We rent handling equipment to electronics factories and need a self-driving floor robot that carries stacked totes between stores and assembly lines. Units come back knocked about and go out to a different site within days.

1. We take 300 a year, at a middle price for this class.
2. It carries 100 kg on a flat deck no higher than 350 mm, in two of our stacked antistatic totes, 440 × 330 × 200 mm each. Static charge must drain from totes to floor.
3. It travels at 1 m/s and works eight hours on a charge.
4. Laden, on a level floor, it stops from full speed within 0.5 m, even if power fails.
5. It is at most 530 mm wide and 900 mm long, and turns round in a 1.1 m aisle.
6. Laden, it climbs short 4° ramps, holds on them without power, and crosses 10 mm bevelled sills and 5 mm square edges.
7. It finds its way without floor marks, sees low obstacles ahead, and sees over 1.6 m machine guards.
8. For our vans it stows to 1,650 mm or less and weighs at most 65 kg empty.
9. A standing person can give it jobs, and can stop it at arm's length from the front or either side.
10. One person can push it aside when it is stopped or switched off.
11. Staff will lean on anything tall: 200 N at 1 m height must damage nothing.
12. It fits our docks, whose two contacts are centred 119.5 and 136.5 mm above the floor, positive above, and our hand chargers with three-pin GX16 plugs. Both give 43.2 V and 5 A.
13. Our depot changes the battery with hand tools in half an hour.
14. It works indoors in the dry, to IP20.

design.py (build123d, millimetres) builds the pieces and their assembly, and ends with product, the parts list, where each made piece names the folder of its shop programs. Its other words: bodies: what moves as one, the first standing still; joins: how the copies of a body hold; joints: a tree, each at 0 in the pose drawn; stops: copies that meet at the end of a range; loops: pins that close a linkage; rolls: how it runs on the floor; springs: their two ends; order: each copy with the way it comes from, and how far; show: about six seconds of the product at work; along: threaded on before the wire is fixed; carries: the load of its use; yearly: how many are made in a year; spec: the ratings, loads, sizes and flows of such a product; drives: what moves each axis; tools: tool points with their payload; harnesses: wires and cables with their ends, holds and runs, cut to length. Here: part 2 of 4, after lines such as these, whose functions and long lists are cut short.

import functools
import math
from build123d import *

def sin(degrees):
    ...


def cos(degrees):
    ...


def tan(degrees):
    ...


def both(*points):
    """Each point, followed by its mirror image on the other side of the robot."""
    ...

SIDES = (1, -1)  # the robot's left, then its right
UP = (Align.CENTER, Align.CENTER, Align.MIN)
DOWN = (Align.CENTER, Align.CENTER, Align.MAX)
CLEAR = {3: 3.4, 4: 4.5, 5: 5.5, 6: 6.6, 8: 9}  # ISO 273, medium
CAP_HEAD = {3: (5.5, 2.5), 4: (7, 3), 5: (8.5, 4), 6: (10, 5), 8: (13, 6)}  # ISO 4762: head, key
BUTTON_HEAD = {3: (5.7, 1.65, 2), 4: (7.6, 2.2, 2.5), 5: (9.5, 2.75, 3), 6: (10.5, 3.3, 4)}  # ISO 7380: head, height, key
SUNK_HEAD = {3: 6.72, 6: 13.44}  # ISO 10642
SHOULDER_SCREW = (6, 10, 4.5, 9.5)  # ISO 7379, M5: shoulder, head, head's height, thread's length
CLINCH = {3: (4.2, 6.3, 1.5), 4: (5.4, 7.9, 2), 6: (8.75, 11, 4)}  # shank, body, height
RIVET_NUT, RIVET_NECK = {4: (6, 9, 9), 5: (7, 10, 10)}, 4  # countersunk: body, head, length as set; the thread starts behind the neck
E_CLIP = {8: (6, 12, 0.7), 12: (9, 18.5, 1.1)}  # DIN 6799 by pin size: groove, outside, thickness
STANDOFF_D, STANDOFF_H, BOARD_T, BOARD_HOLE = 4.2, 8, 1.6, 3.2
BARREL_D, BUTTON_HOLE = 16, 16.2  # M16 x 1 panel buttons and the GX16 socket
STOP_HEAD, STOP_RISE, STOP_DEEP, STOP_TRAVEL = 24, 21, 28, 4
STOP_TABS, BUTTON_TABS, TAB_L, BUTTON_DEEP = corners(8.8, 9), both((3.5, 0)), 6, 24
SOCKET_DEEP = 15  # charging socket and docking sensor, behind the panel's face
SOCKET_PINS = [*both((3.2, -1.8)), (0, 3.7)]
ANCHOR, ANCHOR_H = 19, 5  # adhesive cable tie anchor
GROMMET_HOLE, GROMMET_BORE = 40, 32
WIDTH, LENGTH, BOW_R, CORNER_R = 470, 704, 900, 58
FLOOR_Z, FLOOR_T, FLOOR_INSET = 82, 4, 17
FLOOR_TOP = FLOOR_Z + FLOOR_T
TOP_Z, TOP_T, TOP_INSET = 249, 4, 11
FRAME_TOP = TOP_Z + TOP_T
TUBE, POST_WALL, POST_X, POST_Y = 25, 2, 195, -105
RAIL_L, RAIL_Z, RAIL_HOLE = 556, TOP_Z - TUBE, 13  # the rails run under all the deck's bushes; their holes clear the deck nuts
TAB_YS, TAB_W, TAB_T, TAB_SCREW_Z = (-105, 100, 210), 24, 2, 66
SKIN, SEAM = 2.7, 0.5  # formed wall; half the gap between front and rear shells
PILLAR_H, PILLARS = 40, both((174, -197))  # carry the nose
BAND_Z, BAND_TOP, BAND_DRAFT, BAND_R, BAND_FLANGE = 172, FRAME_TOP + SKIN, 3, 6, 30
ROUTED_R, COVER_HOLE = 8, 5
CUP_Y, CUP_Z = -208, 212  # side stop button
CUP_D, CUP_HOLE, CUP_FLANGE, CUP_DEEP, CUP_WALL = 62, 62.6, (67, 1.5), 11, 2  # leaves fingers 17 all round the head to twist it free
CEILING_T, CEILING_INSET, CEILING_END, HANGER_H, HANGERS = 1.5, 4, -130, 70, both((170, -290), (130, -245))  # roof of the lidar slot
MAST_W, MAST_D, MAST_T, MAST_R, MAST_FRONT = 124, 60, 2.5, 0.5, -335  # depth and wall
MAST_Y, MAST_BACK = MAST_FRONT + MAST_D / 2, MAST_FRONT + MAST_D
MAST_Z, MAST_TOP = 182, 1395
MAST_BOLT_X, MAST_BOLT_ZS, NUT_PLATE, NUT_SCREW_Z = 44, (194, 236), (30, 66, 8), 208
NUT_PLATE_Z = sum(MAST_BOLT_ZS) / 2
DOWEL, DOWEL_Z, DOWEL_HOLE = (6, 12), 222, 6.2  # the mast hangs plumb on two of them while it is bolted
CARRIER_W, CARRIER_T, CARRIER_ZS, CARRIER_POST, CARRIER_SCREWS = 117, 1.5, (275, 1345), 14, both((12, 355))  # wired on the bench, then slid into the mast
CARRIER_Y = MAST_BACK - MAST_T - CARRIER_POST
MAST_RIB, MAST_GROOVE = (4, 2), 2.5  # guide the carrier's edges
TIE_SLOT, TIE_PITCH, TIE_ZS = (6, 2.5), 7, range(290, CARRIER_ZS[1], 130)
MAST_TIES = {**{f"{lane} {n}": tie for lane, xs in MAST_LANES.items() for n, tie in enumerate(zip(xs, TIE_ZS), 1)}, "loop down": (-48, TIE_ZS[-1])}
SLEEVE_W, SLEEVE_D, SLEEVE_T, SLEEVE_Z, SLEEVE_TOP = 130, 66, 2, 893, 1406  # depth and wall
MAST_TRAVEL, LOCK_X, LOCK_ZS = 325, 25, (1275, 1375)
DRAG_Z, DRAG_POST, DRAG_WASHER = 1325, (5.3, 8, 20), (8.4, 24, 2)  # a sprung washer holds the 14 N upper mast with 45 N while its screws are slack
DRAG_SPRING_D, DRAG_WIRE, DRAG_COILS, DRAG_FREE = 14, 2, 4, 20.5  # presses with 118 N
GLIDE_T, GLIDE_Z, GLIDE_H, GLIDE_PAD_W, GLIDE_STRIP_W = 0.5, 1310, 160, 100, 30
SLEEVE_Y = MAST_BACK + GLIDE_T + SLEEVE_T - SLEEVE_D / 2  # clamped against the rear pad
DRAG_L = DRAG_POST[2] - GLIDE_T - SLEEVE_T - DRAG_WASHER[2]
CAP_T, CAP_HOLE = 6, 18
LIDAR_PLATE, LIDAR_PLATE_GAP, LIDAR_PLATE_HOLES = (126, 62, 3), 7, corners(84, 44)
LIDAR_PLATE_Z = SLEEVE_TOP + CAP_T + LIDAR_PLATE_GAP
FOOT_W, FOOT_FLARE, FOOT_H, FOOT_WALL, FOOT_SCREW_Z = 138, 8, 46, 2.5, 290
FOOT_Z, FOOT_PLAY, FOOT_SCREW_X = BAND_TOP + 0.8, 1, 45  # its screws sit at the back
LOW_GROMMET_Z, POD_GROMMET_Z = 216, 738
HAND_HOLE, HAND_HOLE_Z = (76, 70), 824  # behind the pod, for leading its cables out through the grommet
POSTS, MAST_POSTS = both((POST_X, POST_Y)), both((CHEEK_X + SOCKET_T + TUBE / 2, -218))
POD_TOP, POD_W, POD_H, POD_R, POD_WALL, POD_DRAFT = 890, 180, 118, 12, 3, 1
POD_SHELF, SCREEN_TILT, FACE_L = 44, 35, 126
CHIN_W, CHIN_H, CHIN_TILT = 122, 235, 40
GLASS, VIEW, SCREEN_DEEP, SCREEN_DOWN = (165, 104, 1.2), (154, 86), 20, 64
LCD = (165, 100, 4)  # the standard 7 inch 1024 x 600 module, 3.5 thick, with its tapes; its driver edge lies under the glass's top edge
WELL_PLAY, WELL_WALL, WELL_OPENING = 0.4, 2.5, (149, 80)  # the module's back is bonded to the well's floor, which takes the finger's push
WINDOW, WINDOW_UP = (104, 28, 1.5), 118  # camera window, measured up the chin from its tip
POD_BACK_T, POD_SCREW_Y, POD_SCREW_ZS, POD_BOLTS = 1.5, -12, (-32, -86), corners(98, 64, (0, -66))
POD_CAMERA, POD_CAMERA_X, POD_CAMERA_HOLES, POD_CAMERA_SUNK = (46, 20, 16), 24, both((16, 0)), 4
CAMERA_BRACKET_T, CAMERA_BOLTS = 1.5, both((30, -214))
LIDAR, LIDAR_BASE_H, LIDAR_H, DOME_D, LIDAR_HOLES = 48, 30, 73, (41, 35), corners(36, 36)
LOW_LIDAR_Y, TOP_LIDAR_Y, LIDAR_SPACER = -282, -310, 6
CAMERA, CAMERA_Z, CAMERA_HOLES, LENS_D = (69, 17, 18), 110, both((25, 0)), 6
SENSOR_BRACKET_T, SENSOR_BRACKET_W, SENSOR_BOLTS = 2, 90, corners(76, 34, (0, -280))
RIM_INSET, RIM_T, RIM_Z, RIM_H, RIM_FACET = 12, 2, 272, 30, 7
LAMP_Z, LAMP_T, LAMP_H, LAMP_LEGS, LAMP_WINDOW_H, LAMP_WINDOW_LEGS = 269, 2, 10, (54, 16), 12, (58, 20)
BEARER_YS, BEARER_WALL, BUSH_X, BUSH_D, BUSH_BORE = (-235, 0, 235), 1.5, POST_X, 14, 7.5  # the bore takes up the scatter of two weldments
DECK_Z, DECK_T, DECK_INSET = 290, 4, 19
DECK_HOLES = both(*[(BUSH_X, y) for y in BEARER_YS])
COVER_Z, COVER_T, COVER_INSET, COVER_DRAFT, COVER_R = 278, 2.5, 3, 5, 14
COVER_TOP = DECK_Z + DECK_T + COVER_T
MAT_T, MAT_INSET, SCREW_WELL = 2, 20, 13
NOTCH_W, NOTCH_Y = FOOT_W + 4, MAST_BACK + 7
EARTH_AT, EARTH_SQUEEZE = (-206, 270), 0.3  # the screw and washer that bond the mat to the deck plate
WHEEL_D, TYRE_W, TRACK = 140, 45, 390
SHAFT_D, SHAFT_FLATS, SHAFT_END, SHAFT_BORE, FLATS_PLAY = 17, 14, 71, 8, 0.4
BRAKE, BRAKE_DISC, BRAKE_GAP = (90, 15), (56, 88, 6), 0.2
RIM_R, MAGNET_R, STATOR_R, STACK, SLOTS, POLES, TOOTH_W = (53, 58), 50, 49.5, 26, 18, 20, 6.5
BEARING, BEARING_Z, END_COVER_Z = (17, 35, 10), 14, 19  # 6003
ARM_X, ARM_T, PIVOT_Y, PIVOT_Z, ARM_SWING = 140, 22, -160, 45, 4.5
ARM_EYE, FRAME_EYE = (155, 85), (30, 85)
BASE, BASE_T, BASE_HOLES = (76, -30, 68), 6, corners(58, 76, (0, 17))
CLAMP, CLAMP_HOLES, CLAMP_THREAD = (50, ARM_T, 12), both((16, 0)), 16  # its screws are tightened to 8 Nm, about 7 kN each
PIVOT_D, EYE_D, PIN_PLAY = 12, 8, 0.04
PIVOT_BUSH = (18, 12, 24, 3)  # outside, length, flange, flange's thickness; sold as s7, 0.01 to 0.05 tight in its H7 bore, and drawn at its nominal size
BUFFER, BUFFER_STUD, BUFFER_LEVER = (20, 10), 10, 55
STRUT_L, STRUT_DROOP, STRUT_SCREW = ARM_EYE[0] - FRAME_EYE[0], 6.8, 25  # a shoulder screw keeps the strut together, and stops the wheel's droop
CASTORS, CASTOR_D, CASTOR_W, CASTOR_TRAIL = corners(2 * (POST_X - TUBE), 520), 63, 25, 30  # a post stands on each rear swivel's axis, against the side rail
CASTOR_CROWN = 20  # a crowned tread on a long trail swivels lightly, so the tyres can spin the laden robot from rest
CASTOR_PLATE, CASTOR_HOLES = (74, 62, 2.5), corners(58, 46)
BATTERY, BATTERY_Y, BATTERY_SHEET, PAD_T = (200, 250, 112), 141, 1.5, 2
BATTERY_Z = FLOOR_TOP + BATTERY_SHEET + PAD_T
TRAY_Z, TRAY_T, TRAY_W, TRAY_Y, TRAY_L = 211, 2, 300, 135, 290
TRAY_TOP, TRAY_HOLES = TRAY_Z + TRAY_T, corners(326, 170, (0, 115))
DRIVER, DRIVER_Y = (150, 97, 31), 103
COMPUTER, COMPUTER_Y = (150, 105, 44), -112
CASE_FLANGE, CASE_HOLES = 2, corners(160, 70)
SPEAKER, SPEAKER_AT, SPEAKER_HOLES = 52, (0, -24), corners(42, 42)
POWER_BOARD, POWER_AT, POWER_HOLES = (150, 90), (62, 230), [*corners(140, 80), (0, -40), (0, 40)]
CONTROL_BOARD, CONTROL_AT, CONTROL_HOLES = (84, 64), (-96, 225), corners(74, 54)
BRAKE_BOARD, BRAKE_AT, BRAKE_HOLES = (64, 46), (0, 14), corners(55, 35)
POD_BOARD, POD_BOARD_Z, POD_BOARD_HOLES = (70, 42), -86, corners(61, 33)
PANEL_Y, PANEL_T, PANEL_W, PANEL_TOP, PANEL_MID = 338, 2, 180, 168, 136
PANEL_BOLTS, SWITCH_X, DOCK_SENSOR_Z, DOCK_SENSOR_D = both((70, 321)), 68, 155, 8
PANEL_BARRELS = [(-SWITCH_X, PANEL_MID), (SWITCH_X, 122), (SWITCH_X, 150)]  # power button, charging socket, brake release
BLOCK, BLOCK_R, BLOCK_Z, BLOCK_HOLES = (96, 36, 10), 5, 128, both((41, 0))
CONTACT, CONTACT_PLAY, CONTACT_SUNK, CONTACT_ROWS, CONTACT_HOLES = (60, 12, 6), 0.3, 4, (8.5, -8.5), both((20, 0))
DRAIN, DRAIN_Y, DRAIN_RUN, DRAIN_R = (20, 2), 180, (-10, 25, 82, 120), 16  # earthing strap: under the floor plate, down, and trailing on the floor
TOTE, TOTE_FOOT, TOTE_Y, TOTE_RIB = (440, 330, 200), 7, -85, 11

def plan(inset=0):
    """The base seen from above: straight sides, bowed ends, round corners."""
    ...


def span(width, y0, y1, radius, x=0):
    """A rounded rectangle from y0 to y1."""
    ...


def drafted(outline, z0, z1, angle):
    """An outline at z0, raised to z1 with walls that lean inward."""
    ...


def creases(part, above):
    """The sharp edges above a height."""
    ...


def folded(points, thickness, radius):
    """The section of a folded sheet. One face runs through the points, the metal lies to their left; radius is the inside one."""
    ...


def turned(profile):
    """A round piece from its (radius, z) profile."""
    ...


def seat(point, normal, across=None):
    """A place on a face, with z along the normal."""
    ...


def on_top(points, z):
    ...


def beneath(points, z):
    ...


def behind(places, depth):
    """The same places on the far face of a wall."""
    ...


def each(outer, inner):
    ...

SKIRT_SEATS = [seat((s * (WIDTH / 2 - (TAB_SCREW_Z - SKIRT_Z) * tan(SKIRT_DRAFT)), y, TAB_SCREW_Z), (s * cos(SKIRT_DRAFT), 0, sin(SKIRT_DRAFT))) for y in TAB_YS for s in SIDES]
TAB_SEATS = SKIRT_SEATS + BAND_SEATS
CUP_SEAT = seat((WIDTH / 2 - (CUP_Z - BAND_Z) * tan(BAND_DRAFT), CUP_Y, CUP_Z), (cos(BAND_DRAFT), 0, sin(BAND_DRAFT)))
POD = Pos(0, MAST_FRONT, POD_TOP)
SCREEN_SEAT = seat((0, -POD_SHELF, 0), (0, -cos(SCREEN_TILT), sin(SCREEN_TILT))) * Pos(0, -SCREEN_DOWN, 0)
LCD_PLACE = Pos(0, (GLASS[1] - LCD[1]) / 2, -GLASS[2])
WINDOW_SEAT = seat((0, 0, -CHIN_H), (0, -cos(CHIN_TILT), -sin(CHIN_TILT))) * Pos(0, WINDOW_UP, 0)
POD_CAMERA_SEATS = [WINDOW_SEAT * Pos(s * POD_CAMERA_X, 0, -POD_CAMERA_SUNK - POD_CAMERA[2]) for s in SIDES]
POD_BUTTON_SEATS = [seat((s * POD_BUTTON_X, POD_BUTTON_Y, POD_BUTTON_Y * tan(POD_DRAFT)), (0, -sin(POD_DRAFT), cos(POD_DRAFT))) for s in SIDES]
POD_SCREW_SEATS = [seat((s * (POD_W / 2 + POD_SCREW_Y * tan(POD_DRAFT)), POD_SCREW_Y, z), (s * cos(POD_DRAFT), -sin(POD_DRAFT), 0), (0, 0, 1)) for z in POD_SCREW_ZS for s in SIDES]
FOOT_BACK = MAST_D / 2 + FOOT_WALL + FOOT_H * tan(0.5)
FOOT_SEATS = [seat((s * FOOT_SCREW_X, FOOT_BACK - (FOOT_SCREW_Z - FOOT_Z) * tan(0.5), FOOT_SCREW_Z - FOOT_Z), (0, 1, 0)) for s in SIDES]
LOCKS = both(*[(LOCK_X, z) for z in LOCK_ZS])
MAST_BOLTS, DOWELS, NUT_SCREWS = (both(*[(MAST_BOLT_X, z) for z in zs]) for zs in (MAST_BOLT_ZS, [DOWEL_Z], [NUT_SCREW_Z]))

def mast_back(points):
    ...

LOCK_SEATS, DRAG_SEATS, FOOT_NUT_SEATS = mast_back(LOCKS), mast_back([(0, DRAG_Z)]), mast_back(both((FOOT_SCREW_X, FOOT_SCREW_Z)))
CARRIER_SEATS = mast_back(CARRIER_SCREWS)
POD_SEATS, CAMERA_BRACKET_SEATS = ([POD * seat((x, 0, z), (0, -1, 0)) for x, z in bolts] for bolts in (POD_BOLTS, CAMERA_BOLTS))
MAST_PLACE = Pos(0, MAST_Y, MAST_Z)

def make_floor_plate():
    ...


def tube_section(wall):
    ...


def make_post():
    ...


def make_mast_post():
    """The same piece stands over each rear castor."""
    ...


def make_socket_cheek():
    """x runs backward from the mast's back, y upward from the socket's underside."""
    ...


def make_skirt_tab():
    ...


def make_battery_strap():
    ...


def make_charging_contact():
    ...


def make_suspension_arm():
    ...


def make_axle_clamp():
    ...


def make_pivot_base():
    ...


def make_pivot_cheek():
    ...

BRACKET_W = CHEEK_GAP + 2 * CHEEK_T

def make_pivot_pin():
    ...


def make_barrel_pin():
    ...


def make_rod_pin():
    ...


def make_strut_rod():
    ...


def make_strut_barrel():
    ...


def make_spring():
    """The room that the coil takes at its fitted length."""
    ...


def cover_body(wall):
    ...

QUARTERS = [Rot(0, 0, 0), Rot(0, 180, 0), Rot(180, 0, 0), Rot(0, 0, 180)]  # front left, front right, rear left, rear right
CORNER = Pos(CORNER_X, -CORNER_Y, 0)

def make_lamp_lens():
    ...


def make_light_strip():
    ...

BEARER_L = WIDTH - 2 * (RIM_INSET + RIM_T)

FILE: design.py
def make_deck_bearer():
    with BuildPart() as bearer:
        with BuildSketch(Plane.YZ):
            add(tube_section(BEARER_WALL))
        extrude(amount=BEARER_L / 2, both=True)
        with Locations(*both((BUSH_X, 0))):
            Hole(BUSH_D / 2 + 0.1)
    return bearer.part


BUSH_PROFILE = [(BUSH_D / 2 - 0.5, 0), (BUSH_D / 2, 0.5), (BUSH_D / 2, DECK_Z - FRAME_TOP)]


def make_deck_bush():
    return turned([(BUSH_BORE / 2, 0), *BUSH_PROFILE, (BUSH_BORE / 2, DECK_Z - FRAME_TOP)])


def deck_notch():
    return span(NOTCH_W, -LENGTH / 2 - 20, NOTCH_Y, ROUTED_R)


def deck_sheet(inset, thickness, hole, earth_hole):
    with BuildPart() as sheet:
        with BuildSketch():
            add(plan(inset))
            add(deck_notch(), mode=Mode.SUBTRACT)
            with Locations(*DECK_HOLES):
                Circle(hole / 2, mode=Mode.SUBTRACT)
            with Locations(EARTH_AT):
                Circle(earth_hole / 2, mode=Mode.SUBTRACT)
        extrude(amount=thickness)
    return sheet.part


def make_deck_plate():
    return deck_sheet(DECK_INSET, DECK_T, BUSH_BORE, CLINCH[4][0])


def make_deck_mat():
    return deck_sheet(MAT_INSET, MAT_T, SCREW_WELL, CLEAR[4])


def make_deck_cover():
    with BuildPart() as cover:
        add(cover_body(0))
        add(cover_body(COVER_T), mode=Mode.SUBTRACT)
        with BuildSketch(Plane.XY.offset(COVER_Z)):
            add(deck_notch())
            with Locations(*DECK_HOLES):
                Circle(SCREW_WELL / 2)
            with Locations(EARTH_AT):
                Circle(COVER_HOLE / 2)
        extrude(amount=30, both=True, mode=Mode.SUBTRACT)
    return cover.part


# ---------------------------------------------------------------- mast


def mast_section():
    """An extruded tube, with two ribs on each side wall that take the cable carrier between them."""
    with BuildSketch() as room:
        Rectangle(MAST_W - 2 * MAST_T, MAST_D - 2 * MAST_T)
        with Locations((0, CARRIER_Y + CARRIER_T / 2 - MAST_Y)):
            with GridLocations(MAST_W - 2 * MAST_T - MAST_RIB[0], MAST_GROOVE + MAST_RIB[1], 2, 2):
                Rectangle(*MAST_RIB, mode=Mode.SUBTRACT)
        fillet(room.vertices(), MAST_R)
    with BuildSketch() as section:
        RectangleRounded(MAST_W, MAST_D, MAST_R + MAST_T)
        add(room.sketch, mode=Mode.SUBTRACT)
    return section.sketch


MAST_HOLES = [  # seats, drill, countersink
    (POD_SEATS + CAMERA_BRACKET_SEATS + FOOT_NUT_SEATS, *RIVET_NUT[4][:2]), (LOCK_SEATS + DRAG_SEATS, *RIVET_NUT[5][:2]), (mast_back(NUT_SCREWS), CLEAR[3], SUNK_HEAD[3]),
    (mast_back(MAST_BOLTS), CLEAR[8], None), (mast_back(DOWELS), DOWEL_HOLE, None), (CARRIER_SEATS, CLEAR[3], None),
]


def make_mast_tube():
    with BuildPart() as mast:
        extrude(mast_section(), MAST_TOP - MAST_Z)
        with BuildSketch(Plane.XZ):
            with Locations((0, POD_GROMMET_Z - MAST_Z)):
                Circle(GROMMET_HOLE / 2)
            with Locations((0, HAND_HOLE_Z - MAST_Z)):
                RectangleRounded(*HAND_HOLE, ROUTED_R)
        extrude(amount=MAST_D, mode=Mode.SUBTRACT)
        with BuildSketch(Plane.XZ):
            with Locations((0, LOW_GROMMET_Z - MAST_Z)):
                Circle(GROMMET_HOLE / 2)
        extrude(amount=-MAST_D, mode=Mode.SUBTRACT)
        for seats, d, sunk in MAST_HOLES:
            with Locations(*each([MAST_PLACE.inverse()], seats)):
                if sunk:
                    CounterSinkHole(d / 2, sunk / 2, 2 * MAST_T, 90)
                else:
                    Hole(d / 2, 2 * MAST_T)
    return mast.part


def make_nut_plate():
    with BuildPart() as plate:
        with BuildSketch():
            RectangleRounded(*NUT_PLATE[:2], 4)
            for zs, d in ((MAST_BOLT_ZS, 8), ([NUT_SCREW_Z], 3), ([DOWEL_Z], DOWEL[0] + 1)):
                with Locations(*[(0, z - NUT_PLATE_Z) for z in zs]):
                    Circle(d / 2, mode=Mode.SUBTRACT)
        extrude(amount=NUT_PLATE[2])
    return plate.part


def make_cable_carrier():
    """y is the height above the floor; the cables lie on z = 0, each tie round the bridge between two slots."""
    with BuildPart() as carrier:
        with BuildSketch():
            add(span(CARRIER_W, *CARRIER_ZS, 6))
            with Locations(*MAST_TIES.values()):
                with GridLocations(TIE_PITCH, 0, 2, 1):
                    SlotOverall(*TIE_SLOT, rotation=90, mode=Mode.SUBTRACT)
            with Locations(*CARRIER_SCREWS):
                Circle(STANDOFF_D / 2, mode=Mode.SUBTRACT)
        extrude(amount=-CARRIER_T)
    return carrier.part


def make_glide_pad():
    with BuildPart() as pad:
        with BuildSketch():
            RectangleRounded(GLIDE_PAD_W, GLIDE_H, 5)
            with Locations(*[(x, z - GLIDE_Z) for x, z in (*LOCKS, (0, DRAG_Z))]):
                Circle(4.5, mode=Mode.SUBTRACT)
        extrude(amount=GLIDE_T)
    return pad.part


def make_glide_strip():
    with BuildPart() as strip:
        with BuildSketch():
            RectangleRounded(GLIDE_STRIP_W, GLIDE_H, 5)
        extrude(amount=GLIDE_T)
    return strip.part


def sleeve_slots():
    """Two for the clamp screws, whose ends stop the sleeve both ways, and one for the drag spring's post"""
    with BuildSketch() as slots:
        with Locations(*both((LOCK_X, (sum(LOCK_ZS) - MAST_TRAVEL) / 2 - SLEEVE_Z))):
            SlotOverall(LOCK_ZS[1] - LOCK_ZS[0] + MAST_TRAVEL + 5, CLEAR[5] + 0.5, rotation=90)
        with Locations((0, DRAG_Z - MAST_TRAVEL / 2 - SLEEVE_Z)):
            SlotCenterToCenter(MAST_TRAVEL + 2, DRAG_POST[1] + 1, rotation=90)
    return slots.sketch


def make_mast_sleeve():
    with BuildPart() as sleeve:
        with BuildSketch():
            RectangleRounded(SLEEVE_W, SLEEVE_D, 2 * SLEEVE_T)
            RectangleRounded(SLEEVE_W - 2 * SLEEVE_T, SLEEVE_D - 2 * SLEEVE_T, SLEEVE_T, mode=Mode.SUBTRACT)
        extrude(amount=SLEEVE_TOP - SLEEVE_Z)
        with BuildSketch(Plane.XZ):
            add(sleeve_slots())
        extrude(amount=-SLEEVE_D, mode=Mode.SUBTRACT)
    return sleeve.part


def make_drag_spring():
    """The room that the coil takes at its fitted length."""
    with BuildPart() as spring:
        Cylinder(DRAG_SPRING_D / 2, DRAG_L, align=UP)
        Hole(DRAG_SPRING_D / 2 - DRAG_WIRE)
    return spring.part


def make_mast_cap():
    with BuildPart() as cap:
        with BuildSketch():
            RectangleRounded(SLEEVE_W, SLEEVE_D, 2 * SLEEVE_T)
            with Locations((0, TOP_LIDAR_Y - SLEEVE_Y)):
                Circle(CAP_HOLE / 2, mode=Mode.SUBTRACT)
            with Locations(*LIDAR_PLATE_HOLES):
                Circle(4 / 2, mode=Mode.SUBTRACT)
        extrude(amount=CAP_T)
    return cap.part


def make_lidar_plate():
    with BuildPart() as plate:
        with BuildSketch():
            RectangleRounded(*LIDAR_PLATE[:2], 5)
            with Locations(*LIDAR_PLATE_HOLES):
                Circle(CLEAR[4] / 2, mode=Mode.SUBTRACT)
            with Locations((0, TOP_LIDAR_Y - SLEEVE_Y)):
                Circle(CAP_HOLE / 2, mode=Mode.SUBTRACT)
                with Locations(*LIDAR_HOLES):
                    Circle(CLEAR[3] / 2, mode=Mode.SUBTRACT)
        extrude(amount=LIDAR_PLATE[2])
    return plate.part


@functools.cache
def foot_body(wall):
    """The mast's foot, flared at the front and sides: its outside, or with a wall the room inside it."""
    with BuildPart() as foot:
        add(drafted(span(FOOT_W - 2 * wall, wall - MAST_D / 2 - FOOT_FLARE, FOOT_BACK - wall, 7 - wall), 0, FOOT_H - wall, 0.5))
        with BuildPart(mode=Mode.INTERSECT) as shoulder:
            add(drafted(span(FOOT_W + 2 - 2.8 * wall, 1.4 * wall - MAST_D / 2 - FOOT_FLARE - 1, MAST_D, 11 - 1.4 * wall), FOOT_H - 6, FOOT_H, 45))
            Box(2 * FOOT_W, 2 * FOOT_W, FOOT_H - 6, align=UP)
        if wall:
            extrude(span(MAST_W + FOOT_PLAY, -MAST_D / 2 - FOOT_PLAY, MAST_D / 2, MAST_R + MAST_T), FOOT_H)
    return foot.part


def make_mast_foot():
    with BuildPart() as foot:
        add(foot_body(0))
        add(foot_body(FOOT_WALL), mode=Mode.SUBTRACT)
        with Locations(*FOOT_SEATS):
            Hole(CLEAR[4] / 2, 2 * FOOT_WALL)
    return foot.part


# ---------------------------------------------------------------- screen pod


@functools.cache
def pod_body(wall):
    """The pod as one solid: its outside, or with a wall the room inside it. It is drawn lying on its back, and stood up."""
    past = 10  # both bodies start behind the mast's face
    grow = past * tan(POD_DRAFT) - wall
    lying = Rot(-90, 0, 0)
    lip = SCREEN_SEAT * Pos(0, SCREEN_DOWN - FACE_L, 0) * Rot(70, 0, 0)
    with BuildPart() as head:
        add(drafted(span(POD_W + 2 * grow, -POD_H - grow, grow, POD_R + grow), -past, 140, POD_DRAFT))
        for face in (SCREEN_SEAT, lip):
            split(bisect_by=Plane(lying * face).offset(-wall), keep=Keep.BOTTOM)
        fillet(head.edges().filter_by(Axis.X).sort_by(Axis.Z)[-1], 8 - wall)
        fillet(creases(head.part, 0), 4 - wall)
    with BuildPart() as chin:
        add(drafted(span(CHIN_W + 2 * grow, 4 - CHIN_H - grow, 0, 8 + grow), -past, 140, POD_DRAFT))
        split(bisect_by=Plane(lying * WINDOW_SEAT).offset(-wall), keep=Keep.BOTTOM)
        split(bisect_by=Plane.XZ.offset(POD_H - 8))
        fillet([e for e in creases(chin.part, -1.5 - wall) if (e @ 0.5).Y < -POD_H], 4 - wall)
    with BuildPart() as pod:
        with Locations(lying.inverse()):
            add(head.part)
            add(chin.part)
        split(bisect_by=Plane.XZ)
    return pod.part


def pod_pocket(face, width, height, depth, radius, deeper=0):
    """Room for a plate of that size sunk in a face of the pod, with drafted walls that run forward as the mould opens. Its floor may lie deeper than the plate."""
    edges = [(face * Pos(0, v, w)).position for v in (-height / 2, height / 2) for w in (0, -depth)]
    with BuildPart() as pocket:
        with Locations(Rot(90, 0, 0)):
            add(drafted(span(width, min(p.Z for p in edges), max(p.Z for p in edges), radius), -max(p.Y for p in edges) - 2 - 2 * deeper, 140, -0.5))
        split(bisect_by=Plane(face).offset(-depth - deeper))
    return pocket.part


@functools.cache
def pod_room():
    """The room inside the pod, which the screen's well stands into."""
    with BuildPart() as room:
        add(pod_body(POD_WALL))
        add(pod_pocket(SCREEN_SEAT, POD_W, GLASS[1] + WELL_PLAY + 2 * WELL_WALL / cos(SCREEN_TILT), GLASS[2], 1, LCD[2] + WELL_WALL), mode=Mode.SUBTRACT)
    return room.part


@functools.cache
def pod_pockets():
    return [
        pod_pocket(SCREEN_SEAT, GLASS[0] + WELL_PLAY, GLASS[1] + WELL_PLAY, GLASS[2], 1.2, LCD[2]),
        pod_pocket(SCREEN_SEAT * LCD_PLACE * Pos(0, 0, -LCD[2]), *WELL_OPENING, WELL_WALL + 0.5, 3),
        pod_pocket(WINDOW_SEAT, WINDOW[0] + 0.4, WINDOW[1] + 0.4, WINDOW[2], 2),
        pod_pocket(WINDOW_SEAT, WINDOW[0] - 8, WINDOW[1] - 10, POD_WALL + 0.5, 2),
    ]


def make_pod_shell():
    with BuildPart() as shell:
        add(pod_body(0))
        add(pod_room(), mode=Mode.SUBTRACT)
        for pocket in pod_pockets():
            add(pocket, mode=Mode.SUBTRACT)
        with Locations(*POD_BUTTON_SEATS):
            Hole(BUTTON_HOLE / 2, POD_WALL + 1)
        with Locations(*POD_SCREW_SEATS):
            CounterSinkHole(CLEAR[3] / 2, SUNK_HEAD[3] / 2, POD_WALL + 1, 90)
    return shell.part


def make_pod_back():
    side, reach, edge = POD_W / 2 - POD_WALL, 7 - POD_SCREW_Y, POD_WALL + 0.4
    tip = side - reach * tan(POD_DRAFT)
    low, high = POD_SCREW_ZS[1] - 10, POD_SCREW_ZS[0] + 10
    with BuildPart() as back:
        extrude(folded([(tip, -reach), (side, 0), (-side, 0), (-tip, -reach)], POD_BACK_T, POD_BACK_T), POD_H, dir=(0, 0, -1))
        with BuildSketch(Plane.XZ):
            add(span(2 * side - 4 * POD_BACK_T - 1, edge - POD_H, -edge, POD_R - 5))
            with Locations((0, (low + high) / 2)):
                Rectangle(POD_W, high - low)
            with Locations(*POD_BOLTS):
                Circle(CLEAR[4] / 2, mode=Mode.SUBTRACT)
            with Locations(*[(x, POD_BOARD_Z + z) for x, z in POD_BOARD_HOLES]):
                Circle(STANDOFF_D / 2, mode=Mode.SUBTRACT)
        extrude(amount=2 * reach, both=True, mode=Mode.INTERSECT)
        with Locations(*POD_SCREW_SEATS):
            Hole(CLINCH[3][0] / 2, 8)
    return back.part


def make_camera_bracket():
    top = (POD_CAMERA_SEATS[0] * Pos(0, POD_CAMERA[1] / 2, 0)).position
    with BuildPart() as bracket:
        with BuildSketch(Plane.YZ):
            knee = top.Z + (top.Y + CAMERA_BRACKET_T) / tan(CHIN_TILT)
            add(folded([(top.Y, top.Z), (-CAMERA_BRACKET_T, knee), (-CAMERA_BRACKET_T, CAMERA_BOLTS[0][1] - 7)], CAMERA_BRACKET_T, CAMERA_BRACKET_T))
        extrude(amount=POD_CAMERA_X + POD_CAMERA[0] / 2, both=True)
        with Locations(*each(POD_CAMERA_SEATS, on_top(POD_CAMERA_HOLES, 0))):
            Hole(CLEAR[3] / 2, 3)
        with Locations(*POD_CAMERA_SEATS):  # for the plugs
            Hole(6, 3)
        with Locations(*[seat((x, 0, z), (0, 1, 0)) for x, z in CAMERA_BOLTS]):
            Hole(CLEAR[4] / 2, 3)
    return bracket.part


def make_camera_window():
    with BuildPart() as window:
        with BuildSketch():
            RectangleRounded(*WINDOW[:2], 3)
        extrude(amount=-WINDOW[2])
    return window.part


# ---------------------------------------------------------------- circuit boards


def bare_board(size, holes):
    with BuildPart() as board:
        with BuildSketch():
            Rectangle(*size)
            with Locations(*holes):
                Circle(BOARD_HOLE / 2, mode=Mode.SUBTRACT)
        extrude(amount=BOARD_T)
    return board.part


def make_power_board():
    return bare_board(POWER_BOARD, POWER_HOLES)


def make_control_board():
    return bare_board(CONTROL_BOARD, CONTROL_HOLES)


def make_brake_board():
    return bare_board(BRAKE_BOARD, BRAKE_HOLES)


def make_pod_board():
    return bare_board(POD_BOARD, POD_BOARD_HOLES)


# ---------------------------------------------------------------- standard parts


@functools.cache
def make_ring(bore, outside, height):
    """A washer, spacer or bearing ring."""
    with BuildPart() as ring:
        Cylinder(outside / 2, height, align=UP)
        Hole(bore / 2)
    return ring.part


def socket_screw(d, length, head, key):
    """A screw from its head's profile."""
    top = head[-1][1]
    with BuildPart() as screw:
        add(turned([(0, -length), (0.4 * d, -length), (d / 2, 0.1 * d - length), *head, (0, top)]))
        with BuildSketch(Plane.XY.offset(top)):
            RegularPolygon(key / 2, 6, major_radius=False)
        extrude(amount=-0.35 * d, mode=Mode.SUBTRACT)
    return screw.part


@functools.cache
def make_cap_screw(d, length):
    head, key = CAP_HEAD[d]
    return socket_screw(d, length, [(d / 2, 0), (head / 2, 0), (head / 2, 0.9 * d), (head / 2 - 0.1 * d, d)], key)


@functools.cache
def make_button_screw(d, length):
    head, height, key = BUTTON_HEAD[d]
    return socket_screw(d, length, [(d / 2, 0), (head / 2, 0), (head / 2, 0.15 * height), (0.4 * head, 0.65 * height), (0.24 * head, height)], key)


@functools.cache
def make_sunk_screw(d, length):
    return socket_screw(d, length, [(d / 2, (d - SUNK_HEAD[d]) / 2), (SUNK_HEAD[d] / 2, 0)], BUTTON_HEAD[d][2])


def make_shoulder_screw():
    shoulder, head, height, length = SHOULDER_SCREW
    return socket_screw(5, length, [(5 / 2, 0), (shoulder / 2, 0), (shoulder / 2, STRUT_SCREW), (head / 2, STRUT_SCREW), (head / 2, STRUT_SCREW + height)], 3)


def make_dowel():
    with BuildPart() as dowel:
        Cylinder(DOWEL[0] / 2, DOWEL[1], align=UP)
        chamfer(dowel.edges().filter_by(GeomType.CIRCLE), 0.6)
    return dowel.part


def make_clinch_stud():
    return turned([(0, 0), (2, 0), (2, 9.5), (1.55, 10), (0, 10)])


def make_lock_nut():
    with BuildPart() as nut:
        with BuildSketch():
            RegularPolygon(7 / 2, 6, major_radius=False)
        extrude(amount=3.2)
        with Locations((0, 0, 3.2)):
            Cone(3.3, 2.8, 1.8, align=UP)
        Hole(4 / 2)
    return nut.part


@functools.cache
def make_rivet_nut(d):
    """Without the collar that folds out behind the wall"""
    body, head, length = RIVET_NUT[d]
    return turned([(d / 2, -length), (body / 2, -length), (body / 2, (body - head) / 2), (head / 2, 0), (d / 2 + 0.3, 0), (d / 2 + 0.3, -RIVET_NECK), (d / 2, -RIVET_NECK)])


@functools.cache
def make_clinch_nut(d):
    shank, body, height = CLINCH[d]
    return turned([(d / 2, -0.9), (shank / 2, -0.9), (shank / 2, 0), (body / 2, 0), (body / 2, height), (d / 2, height)])


@functools.cache
def make_panel_nut(d, flats):
    with BuildPart() as nut:
        with BuildSketch():
            RegularPolygon(flats / 2, 6, major_radius=False)
            Circle(d / 2, mode=Mode.SUBTRACT)
        extrude(amount=3)
    return nut.part


@functools.cache
def make_e_clip(pin):
    groove, outside, thickness = E_CLIP[pin]
    with BuildPart() as clip:
        with BuildSketch():
            Circle(outside / 2)
            Circle(groove / 2, mode=Mode.SUBTRACT)
            Rectangle(0.85 * groove, outside, align=(Align.CENTER, Align.MAX), mode=Mode.SUBTRACT)
        extrude(amount=thickness)
    return clip.part


def make_pivot_bush():
    outside, length, flange, lip = PIVOT_BUSH
    return turned([(PIVOT_D / 2, lip - length), (outside / 2 - 0.4, lip - length), (outside / 2, lip - length + 0.4), (outside / 2, 0), (flange / 2, 0), (flange / 2, lip), (PIVOT_D / 2 + 0.4, lip), (PIVOT_D / 2, lip - 0.4)])


def make_buffer():
    with BuildPart() as buffer:
        with Locations((0, 0, 1.5)):
            Cone(BUFFER[0] / 2, 0.43 * BUFFER[0], BUFFER[1] - 1.5, align=UP)
    return buffer.part


def make_buffer_stud():
    with BuildPart() as stud:
        Cylinder(BUFFER[0] / 2, 1.5, align=UP)
        Cylinder(6 / 2, BUFFER_STUD, align=DOWN)
    return stud.part


def make_pillar():
    with BuildPart() as pillar:
        with BuildSketch():
            RegularPolygon(7 / 2, 6, major_radius=False)
        extrude(amount=PILLAR_H)
        Cylinder(4 / 2, 6, align=DOWN)
        with Locations((0, 0, PILLAR_H)):
            Hole(4 / 2, 10)
    return pillar.part


def make_hanger():
    with BuildPart() as hanger:
        with BuildSketch():
            RegularPolygon(7 / 2, 6, major_radius=False)
        extrude(amount=HANGER_H)
        with Locations((0, 0, 0), (0, 0, HANGER_H)):
            Hole(4 / 2, 10)
    return hanger.part


def make_grommet():
    bore, hole, lip = GROMMET_BORE / 2, GROMMET_HOLE / 2, GROMMET_HOLE / 2 + 2
    return turned([(bore, 1.5), (bore + 1, 2.5), (lip, 2.5), (lip, 0), (hole, 0), (hole, -MAST_T), (lip, -MAST_T), (lip, -MAST_T - 2.5), (bore + 1, -MAST_T - 2.5), (bore, -MAST_T - 1.5)])

@functools.cache
def make_tie_anchor():
    """The cable runs along x, the tie through the tunnel under the bridge."""
    with BuildPart() as anchor:
        Box(ANCHOR, ANCHOR, 2, align=UP)
        Box(8, 6, ANCHOR_H, align=UP)
        with Locations((0, 0, 2)):
            Box(4.5, 6, 1.8, align=UP, mode=Mode.SUBTRACT)
    return anchor.part


# ---------------------------------------------------------------- bought hub motor; z runs outward from the wheel's middle


def make_motor_shaft():
    """Its two flats end in a shoulder on each side of the arm and clamp, so the wheel can't move along its axis."""
    with BuildPart() as shaft:
        with Locations((0, 0, -SHAFT_END)):
            Cylinder(SHAFT_D / 2, SHAFT_END + BEARING_Z + BEARING[2], align=UP)
            Cylinder(SHAFT_BORE / 2, SHAFT_END - STACK / 2, align=UP, mode=Mode.SUBTRACT)
            Cylinder(SHAFT_BORE / 2, 4, align=UP)  # potting round the leads
        with Locations((0, 0, ARM_X - TRACK / 2)):
            with GridLocations(0, SHAFT_FLATS + 4, 1, 2):
                Box(SHAFT_D, 4, ARM_T + FLATS_PLAY, mode=Mode.SUBTRACT)
    return shaft.part


def make_motor_stator():
    with BuildPart() as stator:
        with BuildSketch():
            Circle(STATOR_R)
            Circle(STATOR_R - 2.5, mode=Mode.SUBTRACT)
            with PolarLocations(STATOR_R, SLOTS, 180 / SLOTS):
                Rectangle(8, 2.5, mode=Mode.SUBTRACT)
            with PolarLocations(40, SLOTS):
                Rectangle(16, TOOTH_W)
            Circle(33)
            Circle(SHAFT_D / 2, mode=Mode.SUBTRACT)
            with PolarLocations(19, 6):
                Circle(6, mode=Mode.SUBTRACT)
        extrude(amount=STACK / 2, both=True)
    return stator.part


def make_motor_winding():
    with BuildPart() as winding:
        with PolarLocations(40, SLOTS):
            Box(12, 11, STACK + 8)
            Box(12, TOOTH_W, STACK, mode=Mode.SUBTRACT)
        with Locations((0, 0, STACK / 2 + 1)):  # links between the coils
            add(make_ring(70, 76, 2))
    return winding.part


def make_motor_encoder():
    with BuildPart() as board:
        with Locations((0, 0, -STACK / 2 - BOARD_T)):
            add(make_ring(46, 65, BOARD_T))
            with PolarLocations(28, 4, 0, 120):  # three Hall sensors and the encoder chip
                Box(4, 5, 1.5, align=DOWN)
    return board.part


def make_motor_brake():
    """Fast on the shaft, drawn released; its coil, springs and armature are inside"""
    with BuildPart() as brake:
        with Locations((0, 0, -END_COVER_Z - 3 - BRAKE_DISC[2] - BRAKE_GAP)):
            Cylinder(BRAKE[0] / 2, BRAKE[1], align=DOWN)
        chamfer(brake.edges().filter_by(GeomType.CIRCLE).sort_by(Axis.Z)[0], 1.5)
        Hole(SHAFT_D / 2)
    return brake.part


def make_brake_disc():
    with BuildPart() as disc:
        with Locations((0, 0, -END_COVER_Z - 3 - BRAKE_DISC[2])):
            add(make_ring(*BRAKE_DISC))
    return disc.part


def make_motor_magnets():
    with BuildPart() as magnets:
        with BuildSketch():
            Circle(RIM_R[0])
            Circle(MAGNET_R, mode=Mode.SUBTRACT)
            with PolarLocations(MAGNET_R, POLES):
                Rectangle(4.5, 1.5, mode=Mode.SUBTRACT)
        extrude(amount=STACK / 2 + 1, both=True)
    return magnets.part


def make_motor_rim():
    with BuildPart() as rim:
        Cylinder(RIM_R[1], 2 * END_COVER_Z)
        Hole(RIM_R[0])
    return rim.part


def make_motor_cover(closed):
    r, floor = BEARING[1] / 2, BEARING_Z + BEARING[2]
    bore = 0 if closed else SHAFT_D / 2 + 0.3
    with BuildPart() as cover:
        add(turned([(bore, floor + 1), (r - 2, floor + 1), (r - 2, floor), (r, floor), (r, BEARING_Z), (r + 4, BEARING_Z), (r + 4, END_COVER_Z), (RIM_R[1] - 0.5, END_COVER_Z), (RIM_R[1] - 0.5, END_COVER_Z + 3), (r + 9, END_COVER_Z + 3), (r + 3, floor + 3), (bore, floor + 3)]))
        with Locations((0, 0, END_COVER_Z + 3)):
            with PolarLocations(RIM_R[0] + 1, 6):
                Cylinder(2.8, 2, align=UP)
    return cover.part


def make_tyre():
    with BuildPart() as tyre:
        Cylinder(WHEEL_D / 2, TYRE_W)
        fillet(tyre.edges().filter_by(GeomType.CIRCLE), 7)
        Hole(RIM_R[1])
    return tyre.part


# ---------------------------------------------------------------- bought castor; it hangs under z = 0 and trails toward +y

CASTOR_AXLE = (0, CASTOR_TRAIL, CASTOR_D / 2 - FLOOR_Z)


def make_castor_plate():
    with BuildPart() as plate:
        with BuildSketch():
            RectangleRounded(*CASTOR_PLATE[:2], 6)
            with Locations(*CASTOR_HOLES):
                Circle(CLEAR[6] / 2, mode=Mode.SUBTRACT)
        extrude(amount=-CASTOR_PLATE[2])
        add(turned([(0, -2), (17, -2), (21, -6.5), (5, -6.5), (5, -13.7), (7, -13.7), (6, -15.5), (0, -15.5)]))  # upper race and king pin
    return plate.part


def make_castor_fork():
    side = CASTOR_W / 2 + 4.5
    with BuildPart() as fork:
        with BuildSketch(Plane.XZ):
            add(folded([(side, -FLOOR_Z), (side, -11), (-side, -11), (-side, -FLOOR_Z)], 2.5, 2.5))
        extrude(amount=CASTOR_D, both=True)
        with BuildSketch(Plane.YZ) as leg:
            Polygon((-21, -10), (-21, -19), (CASTOR_TRAIL - 4, CASTOR_AXLE[2] - 10), (CASTOR_TRAIL + 12, CASTOR_AXLE[2] - 10), (21, -10), align=None)
            fillet(leg.vertices().group_by(Axis.Y)[0], 8)
        extrude(amount=side, both=True, mode=Mode.INTERSECT)
        add(turned([(0, -6.8), (21, -6.8), (23, -11), (0, -11)]))  # lower race
        Hole(5.1, 20)
        with Locations(seat(CASTOR_AXLE, (1, 0, 0))):
            Cylinder(4, 2 * side)
        for s in SIDES:
            with BuildSketch(Plane(seat(CASTOR_AXLE, (s, 0, 0))).offset(side)):
                RegularPolygon(6.5, 6, major_radius=False)
            extrude(amount=5)
    return fork.part


def make_castor_wheel():
    shoulder = CASTOR_D / 2 - CASTOR_CROWN + math.sqrt(CASTOR_CROWN**2 - (CASTOR_W / 2) ** 2)
    half = [(4.1, CASTOR_W / 2 + 1.8), (9, CASTOR_W / 2 + 1.8), (10, 6), (21, 6), (23, CASTOR_W / 2), (shoulder, CASTOR_W / 2)]
    profile = [*[(-x, r) for r, x in half[::-1]], *[(x, r) for r, x in half]]
    with BuildPart() as wheel:
        with BuildSketch(Plane(CASTOR_AXLE)):
            with BuildLine():
                Polyline(*profile)
                ThreePointArc(profile[-1], (0, CASTOR_D / 2), profile[0])
            make_face()
        revolve(axis=Axis(CASTOR_AXLE, (1, 0, 0)))
    return wheel.part


# ---------------------------------------------------------------- bought electrical units

FRONT, REAR, LEFT, RIGHT, ABOVE, BELOW = (0, -1, 0), (0, 1, 0), (1, 0, 0), (-1, 0, 0), (0, 0, 1), (0, 0, -1)
MOUTHS = {"RJ45": (14, 13.5, 13), "USB-A": (16.5, 8.5, 12), "USB-C": (9, 3.5, 7), "SMA": (6, 6, 4), "XT60": (16, 8.6, 8), "MR30": (12.2, 6, 6), "M8 4": (8, 8, 7), "JST VH 2": (8.4, 9, 7),
          "JST PH 2": (6.4, 5, 5), "JST PH 3": (8.4, 5, 5), "JST PH 4": (10.4, 5, 5), "JST PH 6": (14.4, 5, 5), "JST PH 8": (18.4, 5, 5), "JST GH 4": (6.8, 4.6, 3)}  # width, height, depth
# Sockets: kind, middle of the mouth, the way out
COMPUTER_PORTS = {
    "top lidar": ("RJ45", (-44, -COMPUTER[1] / 2, 19), FRONT), "screen": ("RJ45", (-22, -COMPUTER[1] / 2, 19), FRONT),
    "low lidar": ("RJ45", (18, -COMPUTER[1] / 2, 19), FRONT), "camera": ("USB-A", (44, -COMPUTER[1] / 2, 19), FRONT),
    "supply": ("JST VH 2", (COMPUTER[0] / 2, 22, 22), LEFT), "speaker": ("JST PH 2", (58, COMPUTER[1] / 2, 14), REAR), "control": ("JST PH 6", (-COMPUTER[0] / 2, 22, 22), RIGHT),
    "left aerial": ("SMA", (66, -40, COMPUTER[2] - 10), ABOVE), "right aerial": ("SMA", (-66, -40, COMPUTER[2] - 10), ABOVE),
}
DRIVER_PORTS = {
    "left motor": ("MR30", (54, -DRIVER[1] / 2, 10), FRONT), "right motor": ("MR30", (-54, -DRIVER[1] / 2, 10), FRONT),
    "left encoder": ("JST PH 8", (33, -DRIVER[1] / 2, 10), FRONT), "right encoder": ("JST PH 8", (-33, -DRIVER[1] / 2, 10), FRONT),
    "brakes": ("JST PH 4", (0, -DRIVER[1] / 2, 16), FRONT),
    "supply": ("XT60", (50, 36, DRIVER[2] - 8), ABOVE), "can": ("JST PH 3", (-45, DRIVER[1] / 2, 14), REAR), "stop": ("JST PH 4", (-15, DRIVER[1] / 2, 14), REAR),
}
SCREEN_PORTS = {
    "supply": ("JST PH 2", (20, 0, -SCREEN_DEEP), BELOW), "network": ("JST PH 4", (-8, -22, -SCREEN_DEEP), BELOW),
    "left camera": ("JST GH 4", (48, -22, -SCREEN_DEEP), BELOW), "right camera": ("JST GH 4", (-48, -22, -SCREEN_DEEP), BELOW),
}
CAMERA_PORT = ("USB-C", (CAMERA[0] / 2, 0, 6), LEFT)
POD_CAMERA_PORT = ("JST GH 4", (0, 0, 0), BELOW)
TOP_LIDAR_PORT = ("M8 4", (0, 0, 0), BELOW)
LOW_LIDAR_PORT = ("lead", (0, LIDAR / 2 + 4, 11), REAR)
BATTERY_PORT, BATTERY_DATA_PORT = (("lead", (x, BATTERY[1] / 2 + 4, 90), REAR) for x in (70, -86))
SPEAKER_PORT = ("solder", (0, 22, 14), REAR)
AERIAL = (44, 14, 1)


def mouth(port):
    kind, point, out = port
    width, height, depth = MOUTHS[kind]
    with BuildPart() as room:
        with Locations(seat(point, out)):
            Box(width, height, depth, align=DOWN)
            with Locations((0, 0, -1)):  # the row of contacts
                Box(width / 2, 1, depth, align=DOWN, mode=Mode.SUBTRACT)
    return room.part


def finned_case(size, fin, ports):
    """An aluminium case on a flanged base, with cooling fins on its lid."""
    with BuildPart() as case:
        with BuildSketch():
            RectangleRounded(size[0] + 20, size[1], 3)
            with Locations(*CASE_HOLES):
                Circle(CLEAR[4] / 2, mode=Mode.SUBTRACT)
        extrude(amount=CASE_FLANGE)
        Box(size[0], size[1], size[2] - fin[0], align=UP)
        with GridLocations(7, 0, fin[1], 1):
            Box(2, size[1], size[2], align=UP)
        for port in ports.values():
            add(mouth(port), mode=Mode.SUBTRACT)
    return case.part


def make_computer():
    return finned_case(COMPUTER, (10, 16), COMPUTER_PORTS)


def make_servo_driver():
    return finned_case(DRIVER, (8, 11), DRIVER_PORTS)


def make_battery():
    with BuildPart() as battery:
        Box(*BATTERY, align=UP)
        fillet(battery.edges(), 3)
        with Locations(seat(*BATTERY_PORT[1:]), seat(*BATTERY_DATA_PORT[1:])):  # glands of its leads
            Cylinder(7, 5, align=DOWN)
        with BuildSketch(Plane.XY.offset(26)):  # handle
            with Locations((0, BATTERY[1] / 2)):
                RectangleRounded(96, 52, 10)
                RectangleRounded(86, 42, 5, mode=Mode.SUBTRACT)
        extrude(amount=8)
    return battery.part


def make_speaker():
    with BuildPart() as speaker:
        with BuildSketch():
            RectangleRounded(SPEAKER, SPEAKER, 5)
            Circle(22, mode=Mode.SUBTRACT)
            with Locations(*SPEAKER_HOLES):
                Circle(CLEAR[4] / 2, mode=Mode.SUBTRACT)
        extrude(amount=2)
        add(turned([(0, 8), (8, 10), (22, 1), (24, 1), (16, 18), (20, 18), (20, 30), (0, 30)]))
        with Locations(seat(*SPEAKER_PORT[1:])):  # tag strip
            Box(14, 2, 7, align=DOWN)
    return speaker.part


def make_lidar_base(port):
    with BuildPart() as base:
        with BuildSketch():
            RectangleRounded(LIDAR, LIDAR, 5)
        extrude(amount=LIDAR_BASE_H)
        chamfer(base.edges().group_by(Axis.Z)[-1], 1.5)
        with Locations(*beneath(LIDAR_HOLES, 0)):
            Hole(3 / 2, 8)
        if port[0] == "lead":
            with Locations(seat(*port[1:])):
                Cylinder(4, 5, align=DOWN)
        else:
            add(mouth(port), mode=Mode.SUBTRACT)
    return base.part


def make_lidar_dome():
    with BuildPart() as dome:
        with Locations((0, 0, LIDAR_BASE_H)):
            Cone(DOME_D[0] / 2, DOME_D[1] / 2, LIDAR_H - LIDAR_BASE_H, align=UP)
        fillet(dome.edges().sort_by(Axis.Z)[-1], 5)
    return dome.part


def depth_camera(size, radius, holes, port):
    """It looks along z from its back at z = 0: two infrared lenses with the projector between them."""
    with BuildPart() as camera:
        with BuildSketch():
            RectangleRounded(*size[:2], radius)
        extrude(amount=size[2])
        with Locations(*lens_places(size)):
            Cylinder(LENS_D / 2, 1, align=UP, mode=Mode.SUBTRACT)
        with Locations(*beneath(holes, 0)):
            Hole(3 / 2, 7)
        add(mouth(port), mode=Mode.SUBTRACT)
    return camera.part


def lens_places(size):
    return [Pos(k * (size[0] / 2 - 9), 0, size[2] - 1) for k in (-1, 0, 1)]


def make_camera_lens():
    with BuildPart() as lens:
        Cylinder(LENS_D / 2, 0.8, align=UP)
    return lens.part


def make_low_camera():
    return depth_camera(CAMERA, CAMERA[1] / 2 - 0.5, CAMERA_HOLES, CAMERA_PORT)


def make_pod_camera():
    return depth_camera(POD_CAMERA, 3, POD_CAMERA_HOLES, POD_CAMERA_PORT)


def make_screen():
    """Cover glass at z = 0, the display behind it, then its computer under a shield."""
    with BuildPart() as screen:
        with BuildSketch():
            RectangleRounded(*GLASS[:2], 2)
        extrude(amount=-GLASS[2])
        with Locations(LCD_PLACE):
            Box(*LCD, align=DOWN)
        Box(120, 64, SCREEN_DEEP, align=DOWN)
        add(make_display(), mode=Mode.SUBTRACT)
        for port in SCREEN_PORTS.values():
            add(mouth(port), mode=Mode.SUBTRACT)
    return screen.part


def make_display():
    with BuildPart() as display:
        Box(*VIEW, 0.8, align=DOWN)
    return display.part


def make_aerial():
    with BuildPart() as aerial:
        Box(*AERIAL, align=UP)
        Box(6, 4, 4, align=UP)
    return aerial.part


def make_stop_body():
    with BuildPart() as body:
        Cylinder(10, 4, align=UP)
        Cylinder(BARREL_D / 2, 12, align=DOWN)
        Cylinder(BARREL_D / 2 - 0.3, STOP_DEEP, align=DOWN)
        with Locations((0, 0, 4)):
            Hole(5.1, STOP_TRAVEL + 4)
        with Locations(*on_top(STOP_TABS, -STOP_DEEP)):
            Box(2.8, 0.5, TAB_L, align=DOWN)
    return body.part


def make_stop_head():
    with BuildPart() as head:
        with Locations((0, 0, STOP_RISE)):
            Cylinder(STOP_HEAD / 2, 11, align=DOWN)
        fillet(head.edges().sort_by(Axis.Z)[-1], 6)
        Cylinder(5, STOP_RISE - 2, align=UP)
    return head.part


def make_push_button():
    with BuildPart() as button:
        add(turned([(0, -BUTTON_DEEP), (7, -BUTTON_DEEP), (7, -12), (BARREL_D / 2, -12), (BARREL_D / 2, 0), (9.5, 0), (9.5, 1.2), (8.7, 2), (6.4, 2), (6.4, 1), (6, 1), (6, 3.5), (0, 3.5)]))
        with Locations(*on_top(BUTTON_TABS, -BUTTON_DEEP)):
            Box(0.5, 2.8, TAB_L, align=DOWN)
    return button.part


def make_charging_socket():
    with BuildPart() as socket:
        add(turned([(0, -10), (BARREL_D / 2, -10), (BARREL_D / 2, 0), (9.5, 0), (9.5, 2), (BARREL_D / 2, 2), (BARREL_D / 2, 7), (6.6, 7), (6.6, -3), (0, -3)]))
        with Locations(*on_top(SOCKET_PINS, 4)):
            Cylinder(1, 4 + SOCKET_DEEP, align=DOWN)
    return socket.part


def make_dock_sensor():
    return turned([(0, -SOCKET_DEEP), (DOCK_SENSOR_D / 2, -SOCKET_DEEP), (DOCK_SENSOR_D / 2, 0), (6, 0), (6, 2), (3, 5), (0, 5)])


def make_tote():
    length, width, height = TOTE
    wall = (length - 2 * TOTE_RIB, width - 2 * TOTE_RIB)
    with BuildPart() as tote:
        with BuildSketch(Plane.XY.offset(TOTE_FOOT)):
            RectangleRounded(*wall, 8)
            with Locations(*both((135, 0), (170, 0), (wall[0] / 2 - 8, 0))):  # upright ribs
                Rectangle(3, width - 8)
            with GridLocations(0, (wall[1] - 16) / 3, 1, 4):
                Rectangle(length - 8, 3)
        extrude(amount=height - TOTE_FOOT)
        for z, thick, less in ((height - 5, 5, 0), (height - 29, 3, 0), (TOTE_FOOT, 3, 6)):  # rim and belts
            with BuildSketch(Plane.XY.offset(z)):
                RectangleRounded(length - less, width - less, 10)
            extrude(amount=thick)
        with BuildSketch(Plane.XY.offset(TOTE_FOOT + 14)):  # short ribs round the corners
            RectangleRounded(length - 6, width - 6, 10)
            Rectangle(267, width, mode=Mode.SUBTRACT)
        extrude(amount=3)
        with BuildSketch():  # the foot nests in the tote below
            RectangleRounded(wall[0] - 7, wall[1] - 7, 6)
        extrude(amount=TOTE_FOOT)
        with BuildSketch(Plane.XY.offset(TOTE_FOOT + 2.5)):
            RectangleRounded(wall[0] - 5, wall[1] - 5, 5.5)
        extrude(amount=height, mode=Mode.SUBTRACT)
        with BuildSketch(Plane.XY.offset(2.5)):
            RectangleRounded(wall[0] - 12, wall[1] - 12, 3.5)
        extrude(amount=height, mode=Mode.SUBTRACT)
        with BuildSketch(Plane.YZ):  # hand holes
            with Locations((0, height - 48)):
                SlotOverall(86, 26)
        extrude(amount=length, both=True, mode=Mode.SUBTRACT)
    return tote.part


# ---------------------------------------------------------------- places of the copies


def at(place, point=(0, 0, 0)):
    return [round(v, 3) for v in (place * Pos(point)).position]


def way(place, direction=ABOVE):
    return [round(v, 5) for v in (place * Pos(direction)).position - place.position]


def pin_places(point, grip, head=1):
    """The head lies outboard (1) or inboard (-1)."""
    return [seat((s * (ARM_X + head * grip / 2), PIVOT_Y + point[0], PIVOT_Z + point[1]), (-s * head, 0, 0), (0, -s * head, 0)) for s in SIDES]


# Frame and running gear
ARMS = [seat((s * ARM_X, PIVOT_Y, PIVOT_Z), LEFT) for s in SIDES]
MOTORS = [seat((s * TRACK / 2, 0, WHEEL_D / 2), (s, 0, 0)) for s in SIDES]
MOTOR_BEARINGS = each(MOTORS, [Pos(0, 0, BEARING_Z), Pos(0, 0, -BEARING_Z - BEARING[2])])
CLAMPS = on_top(both((ARM_X, 0)), WHEEL_D / 2 - SHAFT_FLATS / 2 - CLAMP[2])
CLAMPS = each(CLAMPS, [Rot(0, 0, 90)])
BUFFERS = beneath(both((ARM_X, PIVOT_Y + BUFFER_LEVER)), FLOOR_Z - BASE_T)
RODS = [seat((s * ARM_X, PIVOT_Y + ARM_EYE[0], PIVOT_Z + ARM_EYE[1]), FRONT) for s in SIDES]
BARRELS = [seat((s * ARM_X, PIVOT_Y + FRAME_EYE[0], PIVOT_Z + FRAME_EYE[1]), REAR) for s in SIDES]
PIVOT_PINS, BARREL_PINS, ROD_PINS = pin_places((0, 0), BRACKET_W), pin_places(FRAME_EYE, BRACKET_W), pin_places(ARM_EYE, ARM_T, -1)
CASTOR_PLACES = on_top(CASTORS, FLOOR_Z)
OUTRIGGERS = [seat((x + s * TUBE / 2, y, z + TUBE / 2), (s, 0, 0), (0, 0, -s)) for z in (FLOOR_TOP, RAIL_Z) for s, (x, y) in zip(SIDES, MAST_POSTS)]
CASTOR_BEAMS = [seat((x, MAST_POSTS[0][1] - TUBE / 2, FLOOR_TOP + TUBE / 2), FRONT) for x, _ in CASTORS[:2]]
TABS = [Pos(p.position) * Rot(0, 0, 0 if p.position.X > 0 else 180) * Pos(-SKIRT_SEATS[0].position.X, 0, FLOOR_Z - TAB_SCREW_Z) for p in TAB_SEATS]

# Electrics
BATTERY_PLACE, COMPUTER_PLACE, DRIVER_PLACE = Pos(0, BATTERY_Y, BATTERY_Z), Pos(0, COMPUTER_Y, FLOOR_TOP), Pos(0, DRIVER_Y, TRAY_TOP)
SPEAKER_PLACE = Pos(*SPEAKER_AT, FLOOR_TOP) * Rot(0, 0, -90)
BOARD_Z = TRAY_Z + STANDOFF_H
LOW_LIDAR = Pos(0, LOW_LIDAR_Y, FLOOR_TOP + SENSOR_BRACKET_T + LIDAR_SPACER)
TOP_LIDAR = Pos(0, TOP_LIDAR_Y, LIDAR_PLATE_Z + LIDAR_PLATE[2])
SWITCH, CHARGE_SOCKET, BRAKE_RELEASE = (seat((x, PANEL_Y, z), REAR) for x, z in PANEL_BARRELS)
DOCK_SENSOR = seat((0, PANEL_Y, DOCK_SENSOR_Z), REAR)
BLOCK_PLACE = seat((0, PANEL_Y, BLOCK_Z), REAR, RIGHT)
CONTACTS = [BLOCK_PLACE * Pos(0, y, BLOCK[2] - CONTACT_SUNK) for y in CONTACT_ROWS]
CONTACT_SEATS = each(CONTACTS, beneath(CONTACT_HOLES, CONTACT_SUNK - BLOCK[2]))
DRAIN_SEATS, EARTH_SEAT = beneath([(0, DRAIN_Y)], FLOOR_Z - DRAIN[1] + EARTH_SQUEEZE), Pos(*EARTH_AT, COVER_TOP + MAT_T - EARTH_SQUEEZE)
STOPS = [POD * POD_BUTTON_SEATS[1], CUP_SEAT * Pos(0, 0, -CUP_DEEP)]
SERVICE_BUTTON = POD * POD_BUTTON_SEATS[0]
AERIALS = behind([seat((s * CUP_SEAT.position.X, -150, CUP_Z), (s * cos(BAND_DRAFT), 0, sin(BAND_DRAFT))) for s in SIDES], SKIN)

# Mast and pod
FOOT_PLACE = Pos(0, MAST_Y, FOOT_Z)
POD_BOARD_SEAT = POD * seat((0, 0, POD_BOARD_Z), FRONT)
POD_CAMERAS = each([POD], POD_CAMERA_SEATS)
LAMPS, LIGHT_STRIPS = ([Pos(0, 0, z) * q * CORNER for q in QUARTERS] for z in (RIM_Z, LAMP_Z))

# Cable tie anchors, by name; the cable runs along their x
TRAY_LANES = {"computer": 97, "pod": 117, "stop": 137, "control": -97, "lamps": -120}
TRAY_ANCHORS = {
    **{f"{name} motor": seat((s * 44, 2, TRAY_TOP), ABOVE, FRONT) for name, s in zip(("left", "right"), SIDES)},
    **{f"{name} {end}": seat((x, y, TRAY_TOP), ABOVE, FRONT) for name, x in TRAY_LANES.items() for end, y in (("rear", 115), ("front", 2))},
}
FRAME_ANCHORS = {"left lamp": seat((50, -200, FRAME_TOP), ABOVE, LEFT), "lamp crossing": seat((-70, -200, FRAME_TOP), ABOVE, LEFT), "right lamp": seat((TRAY_LANES["lamps"], -200, FRAME_TOP), ABOVE, FRONT)}
ANCHORS = {**TRAY_ANCHORS, **FRAME_ANCHORS, "camera floor": seat((56, -252, FLOOR_TOP), ABOVE, FRONT), "stop top": seat((164, -135, TOP_Z), BELOW, FRONT)}

if __name__ == "__main__":
    post, socket_cheek, skirt_tab, strap, contact = make_post(), make_socket_cheek(), make_skirt_tab(), make_battery_strap(), make_charging_contact()
    castor_plate, castor_fork, castor_wheel = make_castor_plate(), make_castor_fork(), make_castor_wheel()
    pivot_base, pivot_cheek, arm, clamp, bush = make_pivot_base(), make_pivot_cheek(), make_suspension_arm(), make_axle_clamp(), make_pivot_bush()
    pivot_pin, barrel_pin, rod_pin, barrel, rod, spring = make_pivot_pin(), make_barrel_pin(), make_rod_pin(), make_strut_barrel(), make_strut_rod(), make_spring()
    shaft, stator, winding, encoder = make_motor_shaft(), make_motor_stator(), make_motor_winding(), make_motor_encoder()
    magnets, motor_rim, outer_cover, inner_cover, tyre = make_motor_magnets(), make_motor_rim(), make_motor_cover(True), make_motor_cover(False), make_tyre()
    bearer, deck_bush, lens, light_strip = make_deck_bearer(), make_deck_bush(), make_lamp_lens(), make_light_strip()
    nut_plate, glide_pad, glide_strip, pod_camera, tote = make_nut_plate(), make_glide_pad(), make_glide_strip(), make_pod_camera(), make_tote()
    standoff = make_ring(3, STANDOFF_D, STANDOFF_H)

    assembly = Compound(children=[
        Pos(0, 0, FLOOR_Z) * make_floor_plate(),  # Floor plate-1
        *[p * post for p in on_top(POSTS, FLOOR_TOP)],  # Post
        *[p * make_mast_post() for p in on_top(MAST_POSTS, FLOOR_TOP)],  # Mast post
        *[p * make_mast_post() for p in on_top(CASTORS[2:], FLOOR_TOP)],  # Castor post
